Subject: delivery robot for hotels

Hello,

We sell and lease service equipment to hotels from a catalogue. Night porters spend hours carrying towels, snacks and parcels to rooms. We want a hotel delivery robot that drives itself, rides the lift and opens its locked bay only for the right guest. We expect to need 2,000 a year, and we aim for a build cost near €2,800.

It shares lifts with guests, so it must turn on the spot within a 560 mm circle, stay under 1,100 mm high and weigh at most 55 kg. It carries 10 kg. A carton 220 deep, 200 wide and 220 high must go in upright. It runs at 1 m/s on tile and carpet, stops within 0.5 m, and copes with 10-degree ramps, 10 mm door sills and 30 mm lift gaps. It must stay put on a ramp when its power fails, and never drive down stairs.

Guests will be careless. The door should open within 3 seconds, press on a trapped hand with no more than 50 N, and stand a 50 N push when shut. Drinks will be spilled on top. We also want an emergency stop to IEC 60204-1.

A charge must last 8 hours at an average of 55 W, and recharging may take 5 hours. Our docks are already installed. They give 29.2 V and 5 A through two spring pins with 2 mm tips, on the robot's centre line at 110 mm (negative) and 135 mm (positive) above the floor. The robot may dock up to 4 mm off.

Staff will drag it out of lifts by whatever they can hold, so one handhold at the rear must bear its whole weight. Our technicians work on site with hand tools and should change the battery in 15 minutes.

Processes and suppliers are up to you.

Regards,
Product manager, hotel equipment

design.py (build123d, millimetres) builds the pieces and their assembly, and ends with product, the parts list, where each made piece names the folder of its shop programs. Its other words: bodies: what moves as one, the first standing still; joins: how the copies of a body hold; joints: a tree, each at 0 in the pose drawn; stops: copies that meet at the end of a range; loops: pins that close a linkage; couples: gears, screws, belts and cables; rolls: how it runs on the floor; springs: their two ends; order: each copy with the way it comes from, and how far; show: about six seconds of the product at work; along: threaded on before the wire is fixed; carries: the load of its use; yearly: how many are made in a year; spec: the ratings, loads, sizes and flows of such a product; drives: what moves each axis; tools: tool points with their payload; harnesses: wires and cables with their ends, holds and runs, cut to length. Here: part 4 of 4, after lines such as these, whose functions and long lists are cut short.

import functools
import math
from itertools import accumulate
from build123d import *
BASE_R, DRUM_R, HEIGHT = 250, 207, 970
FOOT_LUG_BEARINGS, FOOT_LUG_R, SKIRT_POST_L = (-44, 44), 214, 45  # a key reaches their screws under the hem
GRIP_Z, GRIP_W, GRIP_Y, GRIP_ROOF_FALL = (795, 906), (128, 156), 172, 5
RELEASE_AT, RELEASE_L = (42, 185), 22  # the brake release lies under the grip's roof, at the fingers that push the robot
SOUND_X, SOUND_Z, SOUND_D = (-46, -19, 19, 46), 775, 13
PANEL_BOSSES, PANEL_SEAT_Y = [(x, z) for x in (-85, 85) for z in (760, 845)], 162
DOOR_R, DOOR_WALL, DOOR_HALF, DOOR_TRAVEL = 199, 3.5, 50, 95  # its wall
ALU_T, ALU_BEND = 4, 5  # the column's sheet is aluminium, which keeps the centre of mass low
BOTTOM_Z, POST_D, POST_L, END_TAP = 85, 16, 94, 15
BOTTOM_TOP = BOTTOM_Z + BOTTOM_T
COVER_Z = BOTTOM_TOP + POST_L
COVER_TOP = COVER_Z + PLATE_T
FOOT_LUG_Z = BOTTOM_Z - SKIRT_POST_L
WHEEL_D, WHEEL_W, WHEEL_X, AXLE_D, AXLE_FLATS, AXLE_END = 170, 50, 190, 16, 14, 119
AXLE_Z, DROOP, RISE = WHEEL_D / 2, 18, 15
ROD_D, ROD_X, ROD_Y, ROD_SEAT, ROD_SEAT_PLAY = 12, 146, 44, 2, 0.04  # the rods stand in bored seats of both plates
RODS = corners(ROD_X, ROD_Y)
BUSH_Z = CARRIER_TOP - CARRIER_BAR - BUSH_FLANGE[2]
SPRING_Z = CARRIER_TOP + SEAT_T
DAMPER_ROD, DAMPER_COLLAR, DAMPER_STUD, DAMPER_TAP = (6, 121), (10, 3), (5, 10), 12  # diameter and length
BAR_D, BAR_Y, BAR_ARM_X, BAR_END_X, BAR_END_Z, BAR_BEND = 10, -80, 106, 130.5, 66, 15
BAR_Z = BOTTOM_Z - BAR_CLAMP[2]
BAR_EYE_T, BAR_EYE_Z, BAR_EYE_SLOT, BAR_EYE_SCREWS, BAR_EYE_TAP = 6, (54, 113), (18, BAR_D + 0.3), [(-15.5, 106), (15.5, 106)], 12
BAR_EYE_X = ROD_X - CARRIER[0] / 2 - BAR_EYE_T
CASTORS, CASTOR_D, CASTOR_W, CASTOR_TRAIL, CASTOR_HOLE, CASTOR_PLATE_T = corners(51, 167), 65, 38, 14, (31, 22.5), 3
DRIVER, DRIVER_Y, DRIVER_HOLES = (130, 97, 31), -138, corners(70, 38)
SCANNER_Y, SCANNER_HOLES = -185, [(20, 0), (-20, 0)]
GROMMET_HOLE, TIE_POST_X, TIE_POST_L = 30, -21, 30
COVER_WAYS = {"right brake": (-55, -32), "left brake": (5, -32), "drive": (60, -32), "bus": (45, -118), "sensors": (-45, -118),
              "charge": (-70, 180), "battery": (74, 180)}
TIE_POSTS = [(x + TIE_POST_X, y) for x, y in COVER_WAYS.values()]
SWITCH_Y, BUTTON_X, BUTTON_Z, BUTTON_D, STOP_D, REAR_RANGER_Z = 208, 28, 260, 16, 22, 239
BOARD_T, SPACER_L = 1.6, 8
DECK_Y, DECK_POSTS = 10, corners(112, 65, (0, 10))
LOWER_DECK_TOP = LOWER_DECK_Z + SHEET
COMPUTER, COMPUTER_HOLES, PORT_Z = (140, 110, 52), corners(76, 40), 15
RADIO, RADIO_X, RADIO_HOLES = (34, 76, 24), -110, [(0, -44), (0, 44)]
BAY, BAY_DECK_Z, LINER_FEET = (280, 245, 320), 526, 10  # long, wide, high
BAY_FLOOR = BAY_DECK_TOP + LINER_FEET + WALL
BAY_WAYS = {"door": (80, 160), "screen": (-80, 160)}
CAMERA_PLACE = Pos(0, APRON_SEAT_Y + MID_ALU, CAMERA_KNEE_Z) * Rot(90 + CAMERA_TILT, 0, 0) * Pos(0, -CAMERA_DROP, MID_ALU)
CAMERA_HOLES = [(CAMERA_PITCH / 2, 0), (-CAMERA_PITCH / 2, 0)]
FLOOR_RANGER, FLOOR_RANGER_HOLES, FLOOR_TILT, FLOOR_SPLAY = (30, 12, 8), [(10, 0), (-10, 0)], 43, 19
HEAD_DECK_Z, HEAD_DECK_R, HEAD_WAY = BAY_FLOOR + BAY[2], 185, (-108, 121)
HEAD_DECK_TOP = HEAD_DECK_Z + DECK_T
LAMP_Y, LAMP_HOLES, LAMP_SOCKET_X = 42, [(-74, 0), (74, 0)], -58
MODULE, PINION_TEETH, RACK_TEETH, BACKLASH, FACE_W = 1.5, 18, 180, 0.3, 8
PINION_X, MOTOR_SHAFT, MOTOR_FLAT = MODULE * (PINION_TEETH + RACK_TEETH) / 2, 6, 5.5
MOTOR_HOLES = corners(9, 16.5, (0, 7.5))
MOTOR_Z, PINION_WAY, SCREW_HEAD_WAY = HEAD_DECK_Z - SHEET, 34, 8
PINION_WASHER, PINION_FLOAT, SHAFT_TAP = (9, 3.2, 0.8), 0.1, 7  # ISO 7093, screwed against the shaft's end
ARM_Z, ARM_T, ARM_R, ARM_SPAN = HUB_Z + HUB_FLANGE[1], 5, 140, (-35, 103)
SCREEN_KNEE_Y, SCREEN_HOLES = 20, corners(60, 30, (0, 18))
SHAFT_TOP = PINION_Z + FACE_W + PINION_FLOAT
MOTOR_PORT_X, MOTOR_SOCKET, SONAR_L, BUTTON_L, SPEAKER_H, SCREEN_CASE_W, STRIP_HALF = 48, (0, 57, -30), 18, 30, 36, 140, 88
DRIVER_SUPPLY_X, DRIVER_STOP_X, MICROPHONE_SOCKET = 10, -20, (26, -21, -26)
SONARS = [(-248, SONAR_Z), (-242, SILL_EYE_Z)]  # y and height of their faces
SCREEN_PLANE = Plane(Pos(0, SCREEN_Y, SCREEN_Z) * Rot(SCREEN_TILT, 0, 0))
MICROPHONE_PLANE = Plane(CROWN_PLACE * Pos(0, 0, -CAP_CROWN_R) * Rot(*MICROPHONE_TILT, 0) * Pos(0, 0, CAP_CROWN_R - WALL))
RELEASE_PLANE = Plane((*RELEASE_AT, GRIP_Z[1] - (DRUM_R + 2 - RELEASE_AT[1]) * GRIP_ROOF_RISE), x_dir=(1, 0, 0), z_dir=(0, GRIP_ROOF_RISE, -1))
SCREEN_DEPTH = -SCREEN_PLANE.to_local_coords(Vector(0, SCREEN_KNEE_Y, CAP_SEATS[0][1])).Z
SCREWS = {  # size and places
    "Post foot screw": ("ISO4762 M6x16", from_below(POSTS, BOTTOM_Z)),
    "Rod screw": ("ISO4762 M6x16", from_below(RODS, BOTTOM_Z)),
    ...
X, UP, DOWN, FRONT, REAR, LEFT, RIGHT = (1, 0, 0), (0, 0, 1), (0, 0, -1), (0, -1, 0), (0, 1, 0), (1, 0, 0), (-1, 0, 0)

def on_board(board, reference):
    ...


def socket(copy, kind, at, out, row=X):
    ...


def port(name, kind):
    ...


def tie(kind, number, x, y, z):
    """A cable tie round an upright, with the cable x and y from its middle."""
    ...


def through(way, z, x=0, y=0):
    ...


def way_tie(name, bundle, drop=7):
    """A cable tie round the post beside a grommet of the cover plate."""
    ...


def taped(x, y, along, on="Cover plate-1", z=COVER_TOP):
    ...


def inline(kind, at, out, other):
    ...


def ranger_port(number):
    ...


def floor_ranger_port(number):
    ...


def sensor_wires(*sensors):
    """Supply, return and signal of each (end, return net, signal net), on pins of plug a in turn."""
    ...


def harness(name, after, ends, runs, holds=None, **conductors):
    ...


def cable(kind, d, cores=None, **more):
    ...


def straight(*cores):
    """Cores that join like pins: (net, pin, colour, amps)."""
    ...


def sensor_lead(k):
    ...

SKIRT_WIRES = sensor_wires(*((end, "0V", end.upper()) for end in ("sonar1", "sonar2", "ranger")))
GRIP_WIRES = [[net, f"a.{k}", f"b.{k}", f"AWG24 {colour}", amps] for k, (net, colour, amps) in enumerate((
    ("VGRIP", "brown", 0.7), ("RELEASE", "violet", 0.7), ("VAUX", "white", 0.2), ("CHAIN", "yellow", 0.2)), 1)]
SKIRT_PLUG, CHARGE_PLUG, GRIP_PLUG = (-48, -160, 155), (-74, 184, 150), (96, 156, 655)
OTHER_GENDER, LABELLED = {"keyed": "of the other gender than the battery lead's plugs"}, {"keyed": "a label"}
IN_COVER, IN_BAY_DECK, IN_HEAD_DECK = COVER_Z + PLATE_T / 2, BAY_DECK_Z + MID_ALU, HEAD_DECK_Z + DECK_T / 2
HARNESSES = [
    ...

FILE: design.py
    harness("Drive bus", "Computer screw-1", {"a": socket("Motor driver-1", "JST XH 4", through(COVER_WAYS["bus"], BOTTOM_TOP + DRIVER[2] + 1), UP), "b": port("bus", "JST XH 4")},
            [["a", 95, through(COVER_WAYS["bus"], IN_COVER, -8), "t", 135, [37, -105, 275], "b"]], {"t": way_tie("bus", 4.4)},
            cables=cable("3x0.25 screened cable", 4.4, straight(("CAN_H", 1, "white", 0.05), ("CAN_L", 2, "blue", 0.05), ("0V", 3, "black", 0.05)))),
    harness("Scanner data", "Computer screw-1", {"a": socket("Laser scanner-1", "lead", (12, SCANNER_Y + 25, COVER_TOP + 12), REAR), "b": port("scanner", "RJ45")},
            [["a", 150, [13, -114, 252], "b"]], cables=cable("Cat6", 4.5)),
    harness("Radio", "Computer screw-1", {"a": socket("Radio-1", "USB-C", (RADIO_X, DECK_Y - RADIO[1] / 2 - 1, LOWER_DECK_TOP + PORT_Z), FRONT), "b": {**port("radio", "USB-A"), **LABELLED}},
            [["a", 115, [-86, -102, 302], "b"]], cables=cable("USB cable", 3.5, amps=0.5)),
    harness("Skirt sensors", "Computer screw-1", {"a": port("sensors", "JST PHD 10"), "b": inline("JST SM 9", SKIRT_PLUG, REAR, "Skirt tail.a")},
            [{"via": ["a", 130, [-48, -95, 275], "t", 80, through(COVER_WAYS["sensors"], IN_COVER, -7), "b"], "cover": "braid"}], {"t": way_tie("sensors", 4)},
            wires=[[net, pin, pin.replace("a", "b"), *wire] for net, pin, _, *wire in SKIRT_WIRES]),
    harness("Skirt tail", "Ranger screw-1",
            {"a": {**inline("JST SM 9", SKIRT_PLUG, FRONT, "Skirt sensors.b"), "after": "@front skirt"}, "ranger": {**ranger_port(1), **LABELLED},
             **{f"sonar{k}": socket(f"Sonar-{k}", "lead", (0, y + SONAR_L, z), REAR) for k, (y, z) in enumerate(SONARS, 1)}},
            [["a", 115, [-40, -192, 165], [10, -180, 168], "y"], ["y", 45, "sonar1"], ["y", 65, "ranger"], ["y", 90, [3, -205, 88], "sonar2"]],
            {"y": {"at": [18, -196, 145], "along": [-0.4, -0.5, -0.75]}}, wires=SKIRT_WIRES),
    harness("Trunk", "Bay deck screw-1", {"a": on_board("Power", "J7"), "b": on_board("Door", "J1")},
            [["a", 150, [38, 96, 248], [82, 120, 270], "t1", 144, "t2", 293, through(BAY_WAYS["door"], IN_BAY_DECK, 2, -4), [57, 164, 588], "b"]],
            {"t1": tie("Lower", 3, -13, 0, 292), "t2": tie("Lower", 3, -13, 0, 432)},
            cables=cable("5x0.34 screened cable", 5, straight(("VAUX", 1, "red", 0.3), ("VDOOR", 2, "orange", 0.6), ("GND", 3, "black", 0.9), ("BUS_A", 4, "white", 0.05), ("BUS_B", 5, "green", 0.05)))),
    harness("Grip", "Bay deck screw-1", {"a": on_board("Power", "J17"), "b": inline("JST SM 4", GRIP_PLUG, DOWN, "Grip tail.a")},
            [{"via": ["a", 150, [40, 118, 240], "t1", 102, "t2", 135, "t3", 210, through(BAY_WAYS["door"], IN_BAY_DECK, -5, 4), "b"], "cover": "braid"}],
            {"t1": tie("Lower", 3, 0, 12.5, 260), "t2": tie("Lower", 3, 12.5, 0, 355), "t3": tie("Lower", 3, 12.5, 0, 485)}, wires=GRIP_WIRES),
    harness("Grip tail", "Rear panel screw-1",
            {"a": {**inline("JST SM 4", GRIP_PLUG, UP, "Grip.b"), "after": "Rear bracket screw-1"},
             "b": socket("Release button-1", "lead", RELEASE_PLANE.from_local_coords((BUTTON_D / 2 - 1, 0, 5 - RELEASE_L)), LEFT, RELEASE_PLANE.y_dir)},
            [{"via": ["a", 135, "t1", 52, "t2", 110, [78, 162, 895], "b"], "cover": "braid"}],
            {f"t{k}": {"by": "tape", "on": "Rear bracket-1", "at": [74, PANEL_SEAT_Y - ALU_T - 2.5, z], "along": UP} for k, z in enumerate((790, 840), 1)}, wires=GRIP_WIRES),
    harness("Door motor", "Motor plate screw-1",
            {"a": on_board("Door", "J2"), "b": socket("Door motor-1", "JST PH 6", Vector(PINION_X, 0, MOTOR_Z) + MOTOR_SOCKET, DOWN)},
            [{"via": ["a", 150, [95, 122, 585], "t1", 117, [158.5, 97.5, 680], "t2", 112, [160, 68, 772], "b"], "cover": "braid"}],
            {"t1": tie("Rear", 1, 5, 12.5, 620), "t2": tie("Rear", 1, 12.5, 5, 735)},
            wires=[[net, f"a.{k}", f"b.{k}", f"AWG24 {colour}", amps] for k, (net, colour, amps) in enumerate((
                ("M1", "red", 0.6), ("GND", "black", 0.02), ("ENC_A", "yellow", 0.01), ("ENC_B", "green", 0.01), ("+5V", "blue", 0.02), ("M2", "white", 0.6)), 1)]),
    harness("Head", "Head deck screw-1",
            {"a": on_board("Door", "J3"), "shut": sensor_lead(1), "open": sensor_lead(2), "lamp": socket("Bay lamp-1", "JST PH 2", (LAMP_SOCKET_X, LAMP_Y, HEAD_DECK_Z + 6), UP)},
            [{"via": ["a", 150, [-85, 118, 582], "t1", 110, "t2", 62, "t3", 175, through(HEAD_WAY, IN_HEAD_DECK, 4, -2), [-104, 100, 886], "y"], "cover": "braid"},
             ["y", 100, "z", 60, "shut"], ["y", 105, [-88, 42, 871], [-78, 75, 870], "open"], ["y", 85, [-80, 30, 888], "lamp"]],
            {**{f"t{k}": tie("Rear", 2, 5, 13, z) for k, z in enumerate((620, 725, 784), 1)},
             "y": {"by": "tape", "on": "Head deck-1", "at": [-104, 62, HEAD_DECK_TOP + 3], "along": FRONT},
             "z": {"by": "tape", "on": "Head deck-1", "at": [-102, -32, HEAD_DECK_TOP + 1.5], "along": FRONT}},
            wires=[[net, f"a.{k}", end, f"AWG26 {colour}", 0.1] for k, (net, end, colour) in enumerate((
                ("VAUX", "shut.1", "brown"), ("GND", "shut.2", "blue"), ("SHUT", "shut.3", "black"), ("VAUX", "open.1", "brown"), ("GND", "open.2", "blue"),
                ("OPEN", "open.3", "black"), ("VAUX", "lamp.1", "red"), ("LAMP_K", "lamp.2", "white")), 1)]),
    harness("Camera", "Apron bracket screw-1",
            {"a": socket("Depth camera-1", "USB-C", Plane(CAMERA_PLACE).from_local_coords((-20, -12.5, 12)), -Plane(CAMERA_PLACE).y_dir), "b": port("camera", "USB-A")},
            [["a", 170, [-16, -140, 325], "b"]], cables=cable("USB cable", 4, amps=0.5)),
    harness("Floor rangers", "Apron bracket screw-1", {"a": on_board("Power", "J19"), "left": floor_ranger_port(1), "right": floor_ranger_port(2)},
            [{"via": ["a", 150, [-118, -15, 238], "t1", 97, "t2", 97, "t3", 140, "y"], "cover": "braid"}, ["y", 75, "right"], ["y", 110, "left"]],
            {**{f"t{k}": tie("Lower", 2, 0, 12.5, z) for k, z in enumerate((260, 353, 446), 1)}, "y": taped(-55, -72, LEFT, "Bay deck-1", BAY_DECK_Z - 4.5)},
            wires=sensor_wires(("left", "GND", "FLOOR1"), ("right", "GND", "FLOOR2"))),
    harness("Microphone", "Microphone-1",
            {"a": socket("Microphone-1", "lead", MICROPHONE_PLANE.from_local_coords((0, 5, -3)), MICROPHONE_PLANE.y_dir),
             "b": socket("Touchscreen-1", "JST PH 2", SCREEN_PLANE.from_local_coords(MICROPHONE_SOCKET), -SCREEN_PLANE.y_dir)},
            [{"via": ["a", 105, [48, -8, 920], "b"], "cover": "twisted"}], wires=[["MIC", "a.1", "b.1", "AWG28 red", 0.01], ["0V", "a.2", "b.2", "AWG28 black", 0.01]]),
    harness("Speaker", "Rear bracket screw-1", {"a": port("speaker", "JST XH 2"), "b": socket("Speaker-1", "JST XH 2", (40, PANEL_SEAT_Y + 12, SOUND_Z - SPEAKER_H / 2), DOWN)},
            [["a", 150, [62, 135, 325], "t1", 85, "t2", 320, through(BAY_WAYS["door"], IN_BAY_DECK, 5, 5), [84, 172, 620], "b"]],
            {"t1": tie("Lower", 3, 0, 12, 385), "t2": tie("Lower", 3, 0, 12, 465)}, cables=cable("2x0.25 cable", 3.4, straight(("SPK+", 1, "red", 1), ("SPK-", 2, "black", 1)))),
    harness("Screen", "Apron bracket screw-1",
            {"a": port("screen", "USB-C"), "b": socket("Touchscreen-1", "USB-C", SCREEN_PLANE.from_local_coords((-SCREEN_CASE_W / 2, -8, -26)), RIGHT, SCREEN_PLANE.y_dir)},
            [["a", 90, "t1", 85, "t2", 305, through(BAY_WAYS["screen"], IN_BAY_DECK), [-125, 135, 610], "t3", 67, "t4", 280, through(HEAD_WAY, IN_HEAD_DECK, -4, 4), [-135, 85, 915], "b"]],
            {"t1": tie("Lower", 4, 12.5, 0, 360), "t2": tie("Lower", 4, 12.5, 0, 440), "t3": tie("Rear", 2, -6, 12.5, 695), "t4": tie("Rear", 2, -6, 12.5, 760)},
            cables=cable("USB cable", 4, amps=1)),
]


# ---------------------------------------------------------------- the product
def named(name, *numbers):
    return [f"{name}-{k}" for k in numbers]


def every(name, count=None):
    return named(name, *range(1, (count or len(SCREWS[name][1])) + 1))


def unit(name, grams, finish, **more):
    return {"bought": name, "grams": grams, "finish": finish, **more}


def thread(d, start, end, at=(0, 0), male=False):
    return {"male": male, "d": d, "pitch": {3: 0.5, 4: 0.7, 5: 0.8, 16: 1, 22: 1}[d], "from": [*at, start], "to": [*at, end]}


def put(what, way=None, travel=40):
    return {"put": [what] if isinstance(what, str) else what, **({"from": list(way), "travel": travel} if way else {})}


def drive_in(name, *numbers, reach=4):
    """Screws come along their own axes."""
    size, places = SCREWS[name]
    way = Plane(places[numbers[0] - 1 if numbers else 0]).z_dir
    return put(named(name, *numbers) or every(name), [round(v, 6) for v in way], float(size.split("x")[1]) + reach)


def group(name, way, travel, *steps, then=None):
    """Built aside and put on as one. Seen from its place it leaves along way, and then by a second move if there is one."""
    fitting = {"put": ["@" + name], "path": [[v * travel for v in way], list(then)]} if then else put("@" + name, way, travel)
    return [{"group": name, "steps": list(steps)}, fitting]


WHITE, GREY, BLACK = "#efe8de paint", "#b4b8d0 paint", "#0d0e13 plastic"
STEEL, ZINCED, ALUMINIUM, ALU_SHEET = "mild steel S235", "galvanised steel DX51D", "aluminium 6061-T6", "aluminium 5052-H32"
MADE = {
    "Ballast": (STEEL, "zinc steel"), "Bottom plate": (STEEL, "zinc steel"), "Cover plate": (STEEL, "black paint"), "Axle cap": (STEEL, "zinc steel"), "Bay deck": (ALU_SHEET, "aluminium"),
    "Battery strap": (ZINCED, "zinc steel"), "Battery stop": (ZINCED, "zinc steel"),
    "Switch panel": (ZINCED, "black paint"), "Lower deck": (ALU_SHEET, "aluminium"), "Seam plate": (ZINCED, "zinc steel"),
    "Apron bracket": (ALU_SHEET, "aluminium"), "Rear bracket": (ALU_SHEET, "aluminium"), "Screen bracket": (ALU_SHEET, "aluminium"),
    "Head deck": (ALU_SHEET, "aluminium"), "Door arm": (ALU_SHEET, "aluminium"),
    "Post": (ALUMINIUM, "aluminium"), "Cap post": (ALUMINIUM, "aluminium"), "Side post": (ALUMINIUM, "aluminium"),
    "Wheel carrier": (ALUMINIUM, "aluminium"), "Door hub": (ALUMINIUM, "aluminium"),
    "Lower upright": ("aluminium 6063-T6", "aluminium"), "Upper upright": ("aluminium 6063-T6", "aluminium"),
    "Guide rod": ("hardened shaft steel", "steel"), "Door spindle": ("free-cutting steel 11SMnPb30", "blackened steel"), "Charging contact": ("brass C360", "nickel"),
    "Spring": ("spring steel", "steel"), "Buffer": ("rubber NR", "black rubber"), "Battery pad": ("foam", "black foam"),
    "Spring seat": ("acetal (POM)", "white plastic"), "Door track": ("acetal (POM)", "black plastic"), "Door pinion": ("sintered steel", "steel"), "Door rack": ("acetal (POM)", "black plastic"),
    "Bay liner": ("ABS", "#dfe3ea plastic"), "Front skirt": ("ABS", WHITE), "Rear skirt": ("ABS", WHITE), "Light ring": ("PC", "#7df5e8 plastic"),
    "Front shell": ("ABS", GREY), "Rear shell": ("ABS", GREY), "Apron": ("ABS", GREY), "Mouth cover": ("PC", "#a6a9bf plastic"), "Side strip": ("PC", "#2c4168 plastic"),
    "Rear panel": ("ABS", WHITE), "Top cap": ("ABS", WHITE), "Door": ("PC", BLACK), "Door surround": ("ABS", BLACK), "Brow trim": ("ABS", BLACK),
    "Power board": ("FR4", "green plastic"), "Door board": ("FR4", "green plastic"),
    "Roll bar": ("steel C45", "zinc steel"), "Bar eye": ("acetal (POM)", "black plastic"), "Rear upright": ("aluminium 6063-T6", "aluminium"),
    "Finger guard": ("ABS", BLACK), "Screen gasket": ("foam", "black foam"), "Motor plate": (ALU_SHEET, "aluminium"), "Sensor flag": (ZINCED, "zinc steel"),
}
HUB_MOTOR = "6.5 inch hub servo motor 24 V 200 W, 6 N m, 1024 line encoder, with spring-applied brake 6 N m"
CASTOR = "twin-wheel plate castor 65 x 38, trail 14, 250 N"
DOOR_MOTOR = "self-locking DC gear motor JGY-370 with Hall encoder, 24 V 8 W, 66 rpm, 0.4 N m, shaft tapped M3"
DAMPER = "through-rod hydraulic damper 15 x 75 with flange, stroke 40, 0.6 N s/mm both ways, 400 N"
BUTTON_THREAD = [thread(BUTTON_D, 0, -12, male=True)]
BOUGHT = {
    "Hub motor stator": unit(HUB_MOTOR, 2300, "steel"), "Hub motor wheel": unit(HUB_MOTOR, 1700, "#1c1c1e plastic"),
    "Castor plate": unit(CASTOR, 140, "zinc steel"), "Castor fork": unit(CASTOR, 130, "zinc steel"), "Castor wheel": unit(CASTOR, 130, "dark grey plastic"),
    "Damper": unit(DAMPER, 80, "black paint"), "Damper rod": unit(DAMPER, 30, "steel", threads=[thread(DAMPER_STUD[0], 0, -DAMPER_STUD[1], male=True)]),
    "Bush": unit("flanged linear ball bush LMH12LUU, 12 x 21 x 57", 112, "steel"),
    "Bar clamp": unit("half of a pipe clamp DIN 3015-1 size 1A, smooth bore 10, polyamide", 12, "black plastic", material="PA6"),
    "Battery": unit("LiFePO4 battery pack 25.6 V 20 Ah with BMS protection, thermistor, RS-485 charge gauge and 30 A fuse", 4700, "#2767c4 plastic"),
    "Motor driver": unit("two-channel hub servo driver 20 to 36 V 2 x 15 A, CAN, with stop input and settable stop ramp", 450, "black paint"),
    "Computer": unit("fanless computer 9 to 36 V 20 W with inertial unit and audio amplifier", 1200, "dark grey paint"),
    "Radio": unit("4G, Wi-Fi and lift radio, USB 5 V 2 W", 160, "black plastic"),
    "Laser scanner": unit("laser scanner 270 degrees 12 V 4 W", 130, "black plastic", threads=[thread(3, 0, 6, p) for p in SCANNER_HOLES]),
    "Depth camera": unit("depth camera 90 x 25 x 25, USB 5 V 2 W", 75, "aluminium", threads=[thread(3, 0, 5, p) for p in CAMERA_HOLES]),
    "Sonar": unit("ultrasonic sensor 10 mm 5 V in its sleeve", 6, "black plastic"),
    "Ranger": unit("infrared distance sensor 5 V", 5, "black plastic"),
    "Floor ranger": unit("time-of-flight distance sensor 2 m, 2 degree beam, 100 Hz, 5 V", 6, "black plastic", threads=[thread(3, 0, 5, p) for p in FLOOR_RANGER_HOLES]),
    "LED strip": unit("self-adhesive RGB LED strip 10 mm 12 V 3.5 W", 18, "white plastic"),
    "Stop button": unit("emergency stop switch 22 mm, mushroom 30, latching, 3 NC, 36 V 3 A", 45, "#8a1418 plastic", threads=[thread(STOP_D, 0, -12, male=True)]),
    "Power button": unit("latching push switch 16 mm, changeover, 36 V 10 A", 15, "black plastic", threads=BUTTON_THREAD),
    "Release button": unit("momentary push switch 16 mm, spring return, 1 NO + 1 NC, 36 V 3 A, with leads", 12, "black plastic", threads=BUTTON_THREAD),
    "Stop nut": unit("panel nut M22 x 1", 6, "nickel", threads=[thread(STOP_D, 0, 4)]),
    "Button nut": unit("panel nut M16 x 1", 3, "nickel", threads=[thread(BUTTON_D, 0, 3)]),
    "Door motor": unit(DOOR_MOTOR, 160, "zinc steel", threads=[thread(3, 0, -6, p) for p in MOTOR_HOLES]),
    "Door motor shaft": unit(DOOR_MOTOR, 10, "steel", threads=[thread(3, SHAFT_TOP - MOTOR_Z, SHAFT_TOP - MOTOR_Z - SHAFT_TAP)]),
    "Pinion washer": unit("large washer ISO 7093, 3.2 x 9 x 0.8", 0.4, "zinc steel"), "Motor dowel": {"bought": "ISO2338 4x6"},
    "Door sensor": unit("flat inductive proximity sensor 30 x 18 x 8, flush, 5 mm on steel, 10 to 30 V NPN", 25, "yellow plastic"),
    "Door stop": unit("rubber buffer 10 x 10 with a steel insert tapped M3", 3, "black rubber", threads=[thread(3, 0, 4)]),
    "Bay lamp": unit("LED light bar 12 V 2 W", 25, "white plastic"),
    "Speaker": unit("box speaker 4 ohm 5 W", 110, "black plastic"),
    "Microphone": unit("electret microphone in a self-adhesive boot 10 x 5", 1, "black plastic"),
    "Sill brush": unit("self-adhesive brush strip 10 wide, pile 8", 6, "black felt", material="felt"),
    "Jamb pad": unit("self-adhesive reclosable mushroom-head strip 25 x 140, foam backed, both halves", 8, "black foam", material="foam"),
    "Touchscreen": unit("8 inch touchscreen, USB-C 5 V 5 W", 520, "#78aaf5 plastic", threads=[thread(3, -SCREEN_DEPTH, 6 - SCREEN_DEPTH, p) for p in SCREEN_HOLES]),
    "Bearing spacer": unit("spacer sleeve 12.2 x 16 x 8", 5, "steel"),
    "Plate grommet": unit("rubber grommet for a 30 hole in 5 plate", 3, "black rubber", material="rubber"),
    "Bay grommet": unit("rubber grommet for a 30 hole in 4 sheet", 3, "black rubber", material="rubber"),
    "Peg grommet": unit("rubber grommet for an 8 hole in 3 sheet, bore 3", 0.5, "black rubber", material="rubber"),
    "Deck grommet": unit("rubber grommet for a 30 hole in 3 sheet", 3, "black rubber", material="rubber"),
    "Board spacer": unit("hexagon spacer M3 x 8, male and female", 2, "brass", threads=[thread(3, 0, -5, male=True), thread(3, SPACER_L, SPACER_L - 6)]),
    "Tie post": unit("hexagon spacer M3 x 30, male and female", 6, "brass", threads=[thread(3, 0, -5, male=True), thread(3, TIE_POST_L, TIE_POST_L - 6)]),
    "Skirt post": unit("hexagon spacer M4 x 45, male and female", 18, "zinc steel", threads=[thread(4, 0, -6, male=True), thread(4, SKIRT_POST_L, SKIRT_POST_L - 8)]),
    "Bearing inner ring": {"bought": "BEARING 6001"}, "Bearing outer ring": {"bought": "BEARING 6001"},  # balls and seals go with the outer ring
    "Spindle clip": {"bought": "DIN6799 9"}, "Contact nut": {"bought": "ISO4035 M5"},
}
WHEELS = {"left": 1, "right": 2}
CASTOR_NAMES = dict(zip(("front left", "rear left", "front right", "rear right"), range(1, 5)))

ORDER = [
    put("Bottom plate-1"), put(every("Post", 4) + every("Guide rod", 4), UP), drive_in("Post foot screw"), put(every("Skirt post", 4), DOWN),
    *[put([f"Castor plate-{k}", f"Castor fork-{k}", f"Castor wheel-{k}"], DOWN) for k in CASTOR_NAMES.values()], drive_in("Castor screw", reach=BOTTOM_Z),
    put(every("Buffer", 4), UP, 110),
    *[step for side, k in WHEELS.items() for step in group(
        f"{side} drive", UP, 200, put(f"Wheel carrier-{k}"), put(named("Bush", 2 * k - 1, 2 * k), DOWN, 100), drive_in("Bush screw", *range(4 * k - 3, 4 * k + 1), reach=40),
        put([f"Hub motor stator-{k}", f"Hub motor wheel-{k}"], DOWN, 100), put(f"Axle cap-{k}", DOWN, 90), drive_in("Axle screw", 2 * k - 1, 2 * k))],
    drive_in("Rod screw", reach=BOTTOM_Z),  # tightened with the carriers on, which line the rods up in their seats
    *group("roll bar", DOWN, 130, put("Roll bar-1"), put("Bar eye-1", LEFT), put("Bar eye-2", RIGHT), put(named("Bar clamp", 1, 2), UP), put(named("Bar clamp", 3, 4), DOWN)),
    drive_in("Bar clamp screw", reach=BOTTOM_Z), drive_in("Bar eye screw", 1, 2), drive_in("Bar eye screw", 3, 4),
    put(every("Spring seat", 4), UP, 70), put(every("Spring", 4), UP, 70),
    *group("strap", UP, 110, put("Battery strap-1"), put("Battery pad-1", REAR, 120)), drive_in("Strap screw"),
    put("Battery-1", REAR, 220), *group("battery stop", UP, 5.5, put("Battery stop-1"), put(named("Ranger", 5, 6), UP), drive_in("Rear cliff screw"), then=(0, 110, 0)),
    drive_in("Battery stop screw"),
    put("Motor driver-1", UP, 110), drive_in("Driver screw"), put(named("Ranger", 2, 3), UP), drive_in("Cliff ranger screw"),
    put(every("Ballast", 2), UP, 110), drive_in("Ballast screw", reach=BOTTOM_Z),
    *group("cover", UP, 60, put("Cover plate-1"), put(every("Plate grommet", len(COVER_WAYS)), UP), put("Laser scanner-1", UP), drive_in("Scanner screw"),
           put(every("Lower upright", 4) + named("Post", 5, 6, 7, 8), UP), drive_in("Upright foot screw")),
    drive_in("Cover plate screw"), *[put([f"Damper-{k}", f"Damper rod-{k}"], UP, 80) for k in WHEELS.values()], drive_in("Damper screw"),
    put(every("Board spacer", 6) + every("Tie post", len(TIE_POSTS)), UP), put("Power board-1", UP, 360), drive_in("Power board screw"),
    *group("switches", UP, 360, put("Switch panel-1"), put(["Stop button-1", "Power button-1"], REAR), put("Stop nut-1", FRONT),
           put("Button nut-1", FRONT), put("Ranger-4", FRONT), drive_in("Rear ranger screw")), drive_in("Switch panel screw"),
    put("Lower deck-1", UP, 260), drive_in("Lower deck screw"), put(["Computer-1", "Radio-1"], UP, 260), drive_in("Computer screw"),
    *[step for k, way in ((1, FRONT), (2, REAR)) for step in group(f"ring half {k}", way, 260, put(f"Light ring-{k}"), put(f"LED strip-{k}", DOWN))],
    drive_in("Ring screw"),
    # the base is wired while its sides are open; each skirt brings its own tail, which is plugged as it goes on
    *group("front skirt", FRONT, 260, put("Front skirt-1"), put(every("Sonar", 2), REAR), put("Ranger-1", REAR), drive_in("Ranger screw")),
    *group("rear skirt", REAR, 260, put("Rear skirt-1"), put(every("Charging contact", 2), REAR), put(named("Contact nut", 1, 2), FRONT), put(named("Contact nut", 3, 4), FRONT)),
    drive_in("Skirt screw", reach=FOOT_LUG_Z),
    *group("bay", UP, 60, put("Bay deck-1"), put(every("Bay grommet", 2), UP), put(every("Upper upright", 2) + every("Rear upright", 2), UP), drive_in("Bay upright screw"),
           put("Door track-1", UP), put("Door track-2", UP), drive_in("Track screw"),
           put(named("Board spacer", 7, 8, 9, 10), UP), put("Door board-1", UP), drive_in("Door board screw"), put("Bay liner-1", UP, 350), drive_in("Liner screw")),
    drive_in("Bay deck screw"),
    *group("head deck", UP, 60, put("Head deck-1"), put("Deck grommet-1", UP),
           put("Door spindle-1", UP), drive_in("Spindle screw"), put(every("Door sensor", 2), UP), drive_in("Sensor screw"),
           put(every("Door stop", 2), UP), drive_in("Door stop screw"), put("Bay lamp-1", DOWN), drive_in("Lamp screw"), put("Finger guard-1", UP), drive_in("Guard screw")),
    drive_in("Head deck screw"),
    *group("door arm", UP, 60, put("Door hub-1"), put(["Bearing inner ring-1", "Bearing outer ring-1"], DOWN), put("Bearing spacer-1", UP),
           put(["Bearing inner ring-2", "Bearing outer ring-2"], UP),
           put("Door arm-1", UP), drive_in("Hub screw"), put("Door rack-1", DOWN), drive_in("Rack screw"), put(every("Sensor flag", 2), DOWN), drive_in("Flag screw")),
    put("Spindle clip-1", RIGHT), put("Door-1", UP, 400), drive_in("Door screw"),
    *group("door drive", DOWN, 30, put("Motor plate-1"), put(every("Motor dowel", 2), UP), put(["Door motor-1", "Door motor shaft-1"], DOWN), drive_in("Door motor screw"),
           put("Door pinion-1", UP), put("Pinion washer-1", UP), drive_in("Pinion screw"), then=(100, 0, 0)),
    drive_in("Motor plate screw"),
    *group("apron", FRONT, 120, put("Apron-1"), put("Mouth cover-1", REAR), put("Door surround-1", REAR), put("Sill brush-1", REAR), put(every("Jamb pad", 2), FRONT),
           *group("camera", REAR, 80, put("Apron bracket-1"), put("Depth camera-1", FRONT), drive_in("Camera screw"),
                  *[step for k in (1, 2) for step in (put(f"Floor ranger-{k}", DOWN, 130), drive_in("Floor ranger screw", 2 * k - 1, 2 * k))]), drive_in("Apron screw")),
    drive_in("Apron bracket screw", reach=150),
    *group("cap", UP, 160, put("Top cap-1"), put("Brow trim-1", UP, 110), put("Microphone-1", DOWN, 150),
           *group("screen", DOWN, 100, put("Screen bracket-1"), put(every("Cap post", 2) + ["Side post-1"], DOWN), drive_in("Cap post screw"),
                  put("Touchscreen-1", UP), drive_in("Screen screw"), put("Screen gasket-1", UP)),
           drive_in("Cap screw")),
    drive_in("Head screw", reach=150),  # straight up, while the column's rear and sides are open
    *group("rear panel", DOWN, 14, put("Rear bracket-1"), put("Speaker-1", REAR), drive_in("Speaker screw"),
           put("Rear panel-1", REAR, 140), drive_in("Rear panel screw"), drive_in("Grip screw"),
           {"put": ["Release button-1"], "path": [list(RELEASE_PLANE.z_dir * 30), [0, 60, 0]]}, put("Button nut-2", -RELEASE_PLANE.z_dir), then=(0, 160, 0)),
    drive_in("Rear bracket screw", 1, 2), drive_in("Rear bracket screw", 3, 4),
    *group("rear shell", REAR, 270, put("Rear shell-1"), put(every("Seam plate", 4), FRONT), drive_in("Shell screw", 7, 11), drive_in("Shell screw", 8, 12),
           put(named("Peg grommet", 1, 3), LEFT), put(named("Peg grommet", 2, 4), RIGHT)),
    drive_in("Shell screw", 9), drive_in("Shell screw", 10),
    put("Front shell-1", FRONT, 270), drive_in("Shell screw", 1, 3, 5), drive_in("Shell screw", 2, 4, 6),
    put("Side strip-1", LEFT), put("Side strip-2", RIGHT),
]

product = {
    "name": "Hotel delivery robot",
    "yearly": 2000,
    "pieces": {**{name: {"folder": name.lower().replace(" ", "_"), "material": material, "finish": finish} for name, (material, finish) in MADE.items()},
               **BOUGHT, **{name: {"bought": size} for name, (size, _) in SCREWS.items()}},

    "bodies": {
        "chassis": ["Bottom plate-1"],
        **{f"{side} carrier": [f"Wheel carrier-{k}", f"Axle cap-{k}", f"Hub motor stator-{k}", f"Bar eye-{k}", f"Damper rod-{k}", *named("Bush screw", *range(4 * k - 3, 4 * k + 1)),
                               *(c for name in ("Bush", "Spring seat", "Axle screw", "Bar eye screw") for c in named(name, 2 * k - 1, 2 * k))] for side, k in WHEELS.items()},
        **{f"{side} wheel": [f"Hub motor wheel-{k}"] for side, k in WHEELS.items()},
        **{f"{where} fork": [f"Castor fork-{k}"] for where, k in CASTOR_NAMES.items()},
        **{f"{where} castor": [f"Castor wheel-{k}"] for where, k in CASTOR_NAMES.items()},
        "door": ["Door-1", "Door arm-1", "Door hub-1", "Door rack-1", *every("Bearing outer ring", 2), *every("Hub screw"), *every("Rack screw"), *every("Door screw"),
                 *every("Sensor flag", 2), *every("Flag screw")],
        "pinion": ["Door pinion-1", "Door motor shaft-1", "Pinion washer-1", "Pinion screw-1"],
        "roll bar": ["Roll bar-1"],
    },
    "joins": [
        *[[f"Buffer-{k}", f"Guide rod-{k}", "press"] for k in range(1, 5)],
        *[[ring, "Door hub-1", "press"] for ring in every("Bearing outer ring", 2)],
        *[[f"Side strip-{2 - k % 2}", f"Peg grommet-{k}", "press"] for k in range(1, 5)],
        *[[dowel, "Motor plate-1", "press"] for dowel in every("Motor dowel", 2)],
        *[[sonar, "Front skirt-1", "glue"] for sonar in every("Sonar", 2)],  # bedded in silicone, which keeps the skirt from ringing
        # these are double-sided adhesive tape, not glue
        ["Battery pad-1", "Battery strap-1", "glue"], *[[f"LED strip-{k}", f"Light ring-{k}", "glue"] for k in (1, 2)], ["Mouth cover-1", "Apron-1", "glue"],
        ["Door surround-1", "Apron-1", "glue"], ["Brow trim-1", "Top cap-1", "glue"],
        ["Sill brush-1", "Door surround-1", "glue"], ["Screen gasket-1", "Touchscreen-1", "glue"], ["Microphone-1", "Top cap-1", "glue"],
        *[[pad, piece, "glue"] for pad in every("Jamb pad", 2) for piece in ("Door surround-1", "Front shell-1")],  # its halves part when the shell is pulled off
    ],
    "joints": [
        *[joint for side, s in (("left", 1), ("right", -1)) for joint in (
            {"name": f"{side} suspension", "type": "slide", "on": "chassis", "moves": f"{side} carrier", "at": [s * ROD_X, 0, BUSH_Z], "axis": UP, "range": [-DROOP, RISE]},
            {"name": f"{side} wheel", "type": "hinge", "on": f"{side} carrier", "moves": f"{side} wheel", "at": [s * WHEEL_X, 0, AXLE_Z], "axis": X})],
        *[joint for where, (x, y) in zip(CASTOR_NAMES, CASTORS) for joint in (
            {"name": f"{where} swivel", "type": "hinge", "on": "chassis", "moves": f"{where} fork", "at": [x, y, BOTTOM_Z - 12], "axis": UP},
            {"name": f"{where} castor", "type": "hinge", "on": f"{where} fork", "moves": f"{where} castor", "at": [x, y + CASTOR_TRAIL, CASTOR_D / 2], "axis": X})],
        {"name": "door", "type": "hinge", "on": "chassis", "moves": "door", "at": [0, 0, ARM_Z], "axis": UP, "range": [0, DOOR_TRAVEL]},
        {"name": "door pinion", "type": "hinge", "on": "chassis", "moves": "pinion", "at": [PINION_X, 0, HEAD_DECK_Z], "axis": UP},
        {"name": "roll bar", "type": "hinge", "on": "chassis", "moves": "roll bar", "at": [0, BAR_Y, BAR_Z], "axis": X},
    ],
    "loops": [{"between": [f"{side} carrier", "roll bar"], "type": "slot", "at": [s * (BAR_EYE_X + BAR_EYE_T / 2), 0, BAR_END_Z], "axis": X, "along": REAR}
              for side, s in (("left", 1), ("right", -1))],
    "stops": [stop for side, k in WHEELS.items() for stop in (
        {"joint": f"{side} suspension", "at": -DROOP, "between": [f"Bush-{2 * k}", f"Buffer-{2 * k}"]},
        {"joint": f"{side} suspension", "at": RISE, "between": [f"Spring seat-{2 * k}", "Cover plate-1"]})],
    "couples": [{"follows": "door pinion", "drive": "door", "ratio": -RACK_TEETH / PINION_TEETH, "between": ["Door pinion-1", "Door rack-1"]}],
    "springs": [{"copy": f"Spring-{k}", "from": ["left carrier" if x > 0 else "right carrier", [x, y, SPRING_Z]], "to": ["chassis", [x, y, COVER_Z]]}
                for k, (x, y) in enumerate(RODS, 1)],
    "rolls": {"along": FRONT, "wheels": [[f"{side} wheel", f"Hub motor wheel-{k}"] for side, k in WHEELS.items()]
              + [[f"{where} castor", f"Castor wheel-{k}"] for where, k in CASTOR_NAMES.items()]},
    "drives": [
        *[{"joint": f"{side} wheel", "by": [f"Hub motor stator-{k}", f"Hub motor wheel-{k}"], "rated": 6, "peak": 12, "speed": 675, "brake": True} for side, k in WHEELS.items()],  # 1 m/s
        {"joint": "door", "by": ["Door motor-1", "Door motor shaft-1"], "rated": 3.6, "peak": 6, "speed": 39},  # it backs off when encoder or shunt show a hand; the worm locks the shut door
    ],
    "tools": [{"on": "Bay liner-1", "at": [0, -40, BAY_FLOOR], "payload_kg": 10}],
    "carries": [{"on": ["Bay liner-1"], "newtons": 100}],
    "harnesses": HARNESSES,
    "order": ORDER,
    "show": [{"move": {"roll": 600}, "seconds": 1.5}, {"move": {"door": DOOR_TRAVEL}, "seconds": 2.5}, {"light": True, "seconds": 0.5},
             {"move": {"door": 0}, "seconds": 2.5}, {"move": {"roll": 0}, "seconds": 1.5}],
    "spec": {"size": [2 * BASE_R, 2 * BASE_R, HEIGHT], "grams": 54000, "volts": 24, "watts": 55, "run_hours": 8,
             "loads": [{"on": "Rear panel-1", "newtons": 540, "way": UP, "at": [0, GRIP_Y + 14, GRIP_Z[1] - 3]}]},  # lifted by its grip
}
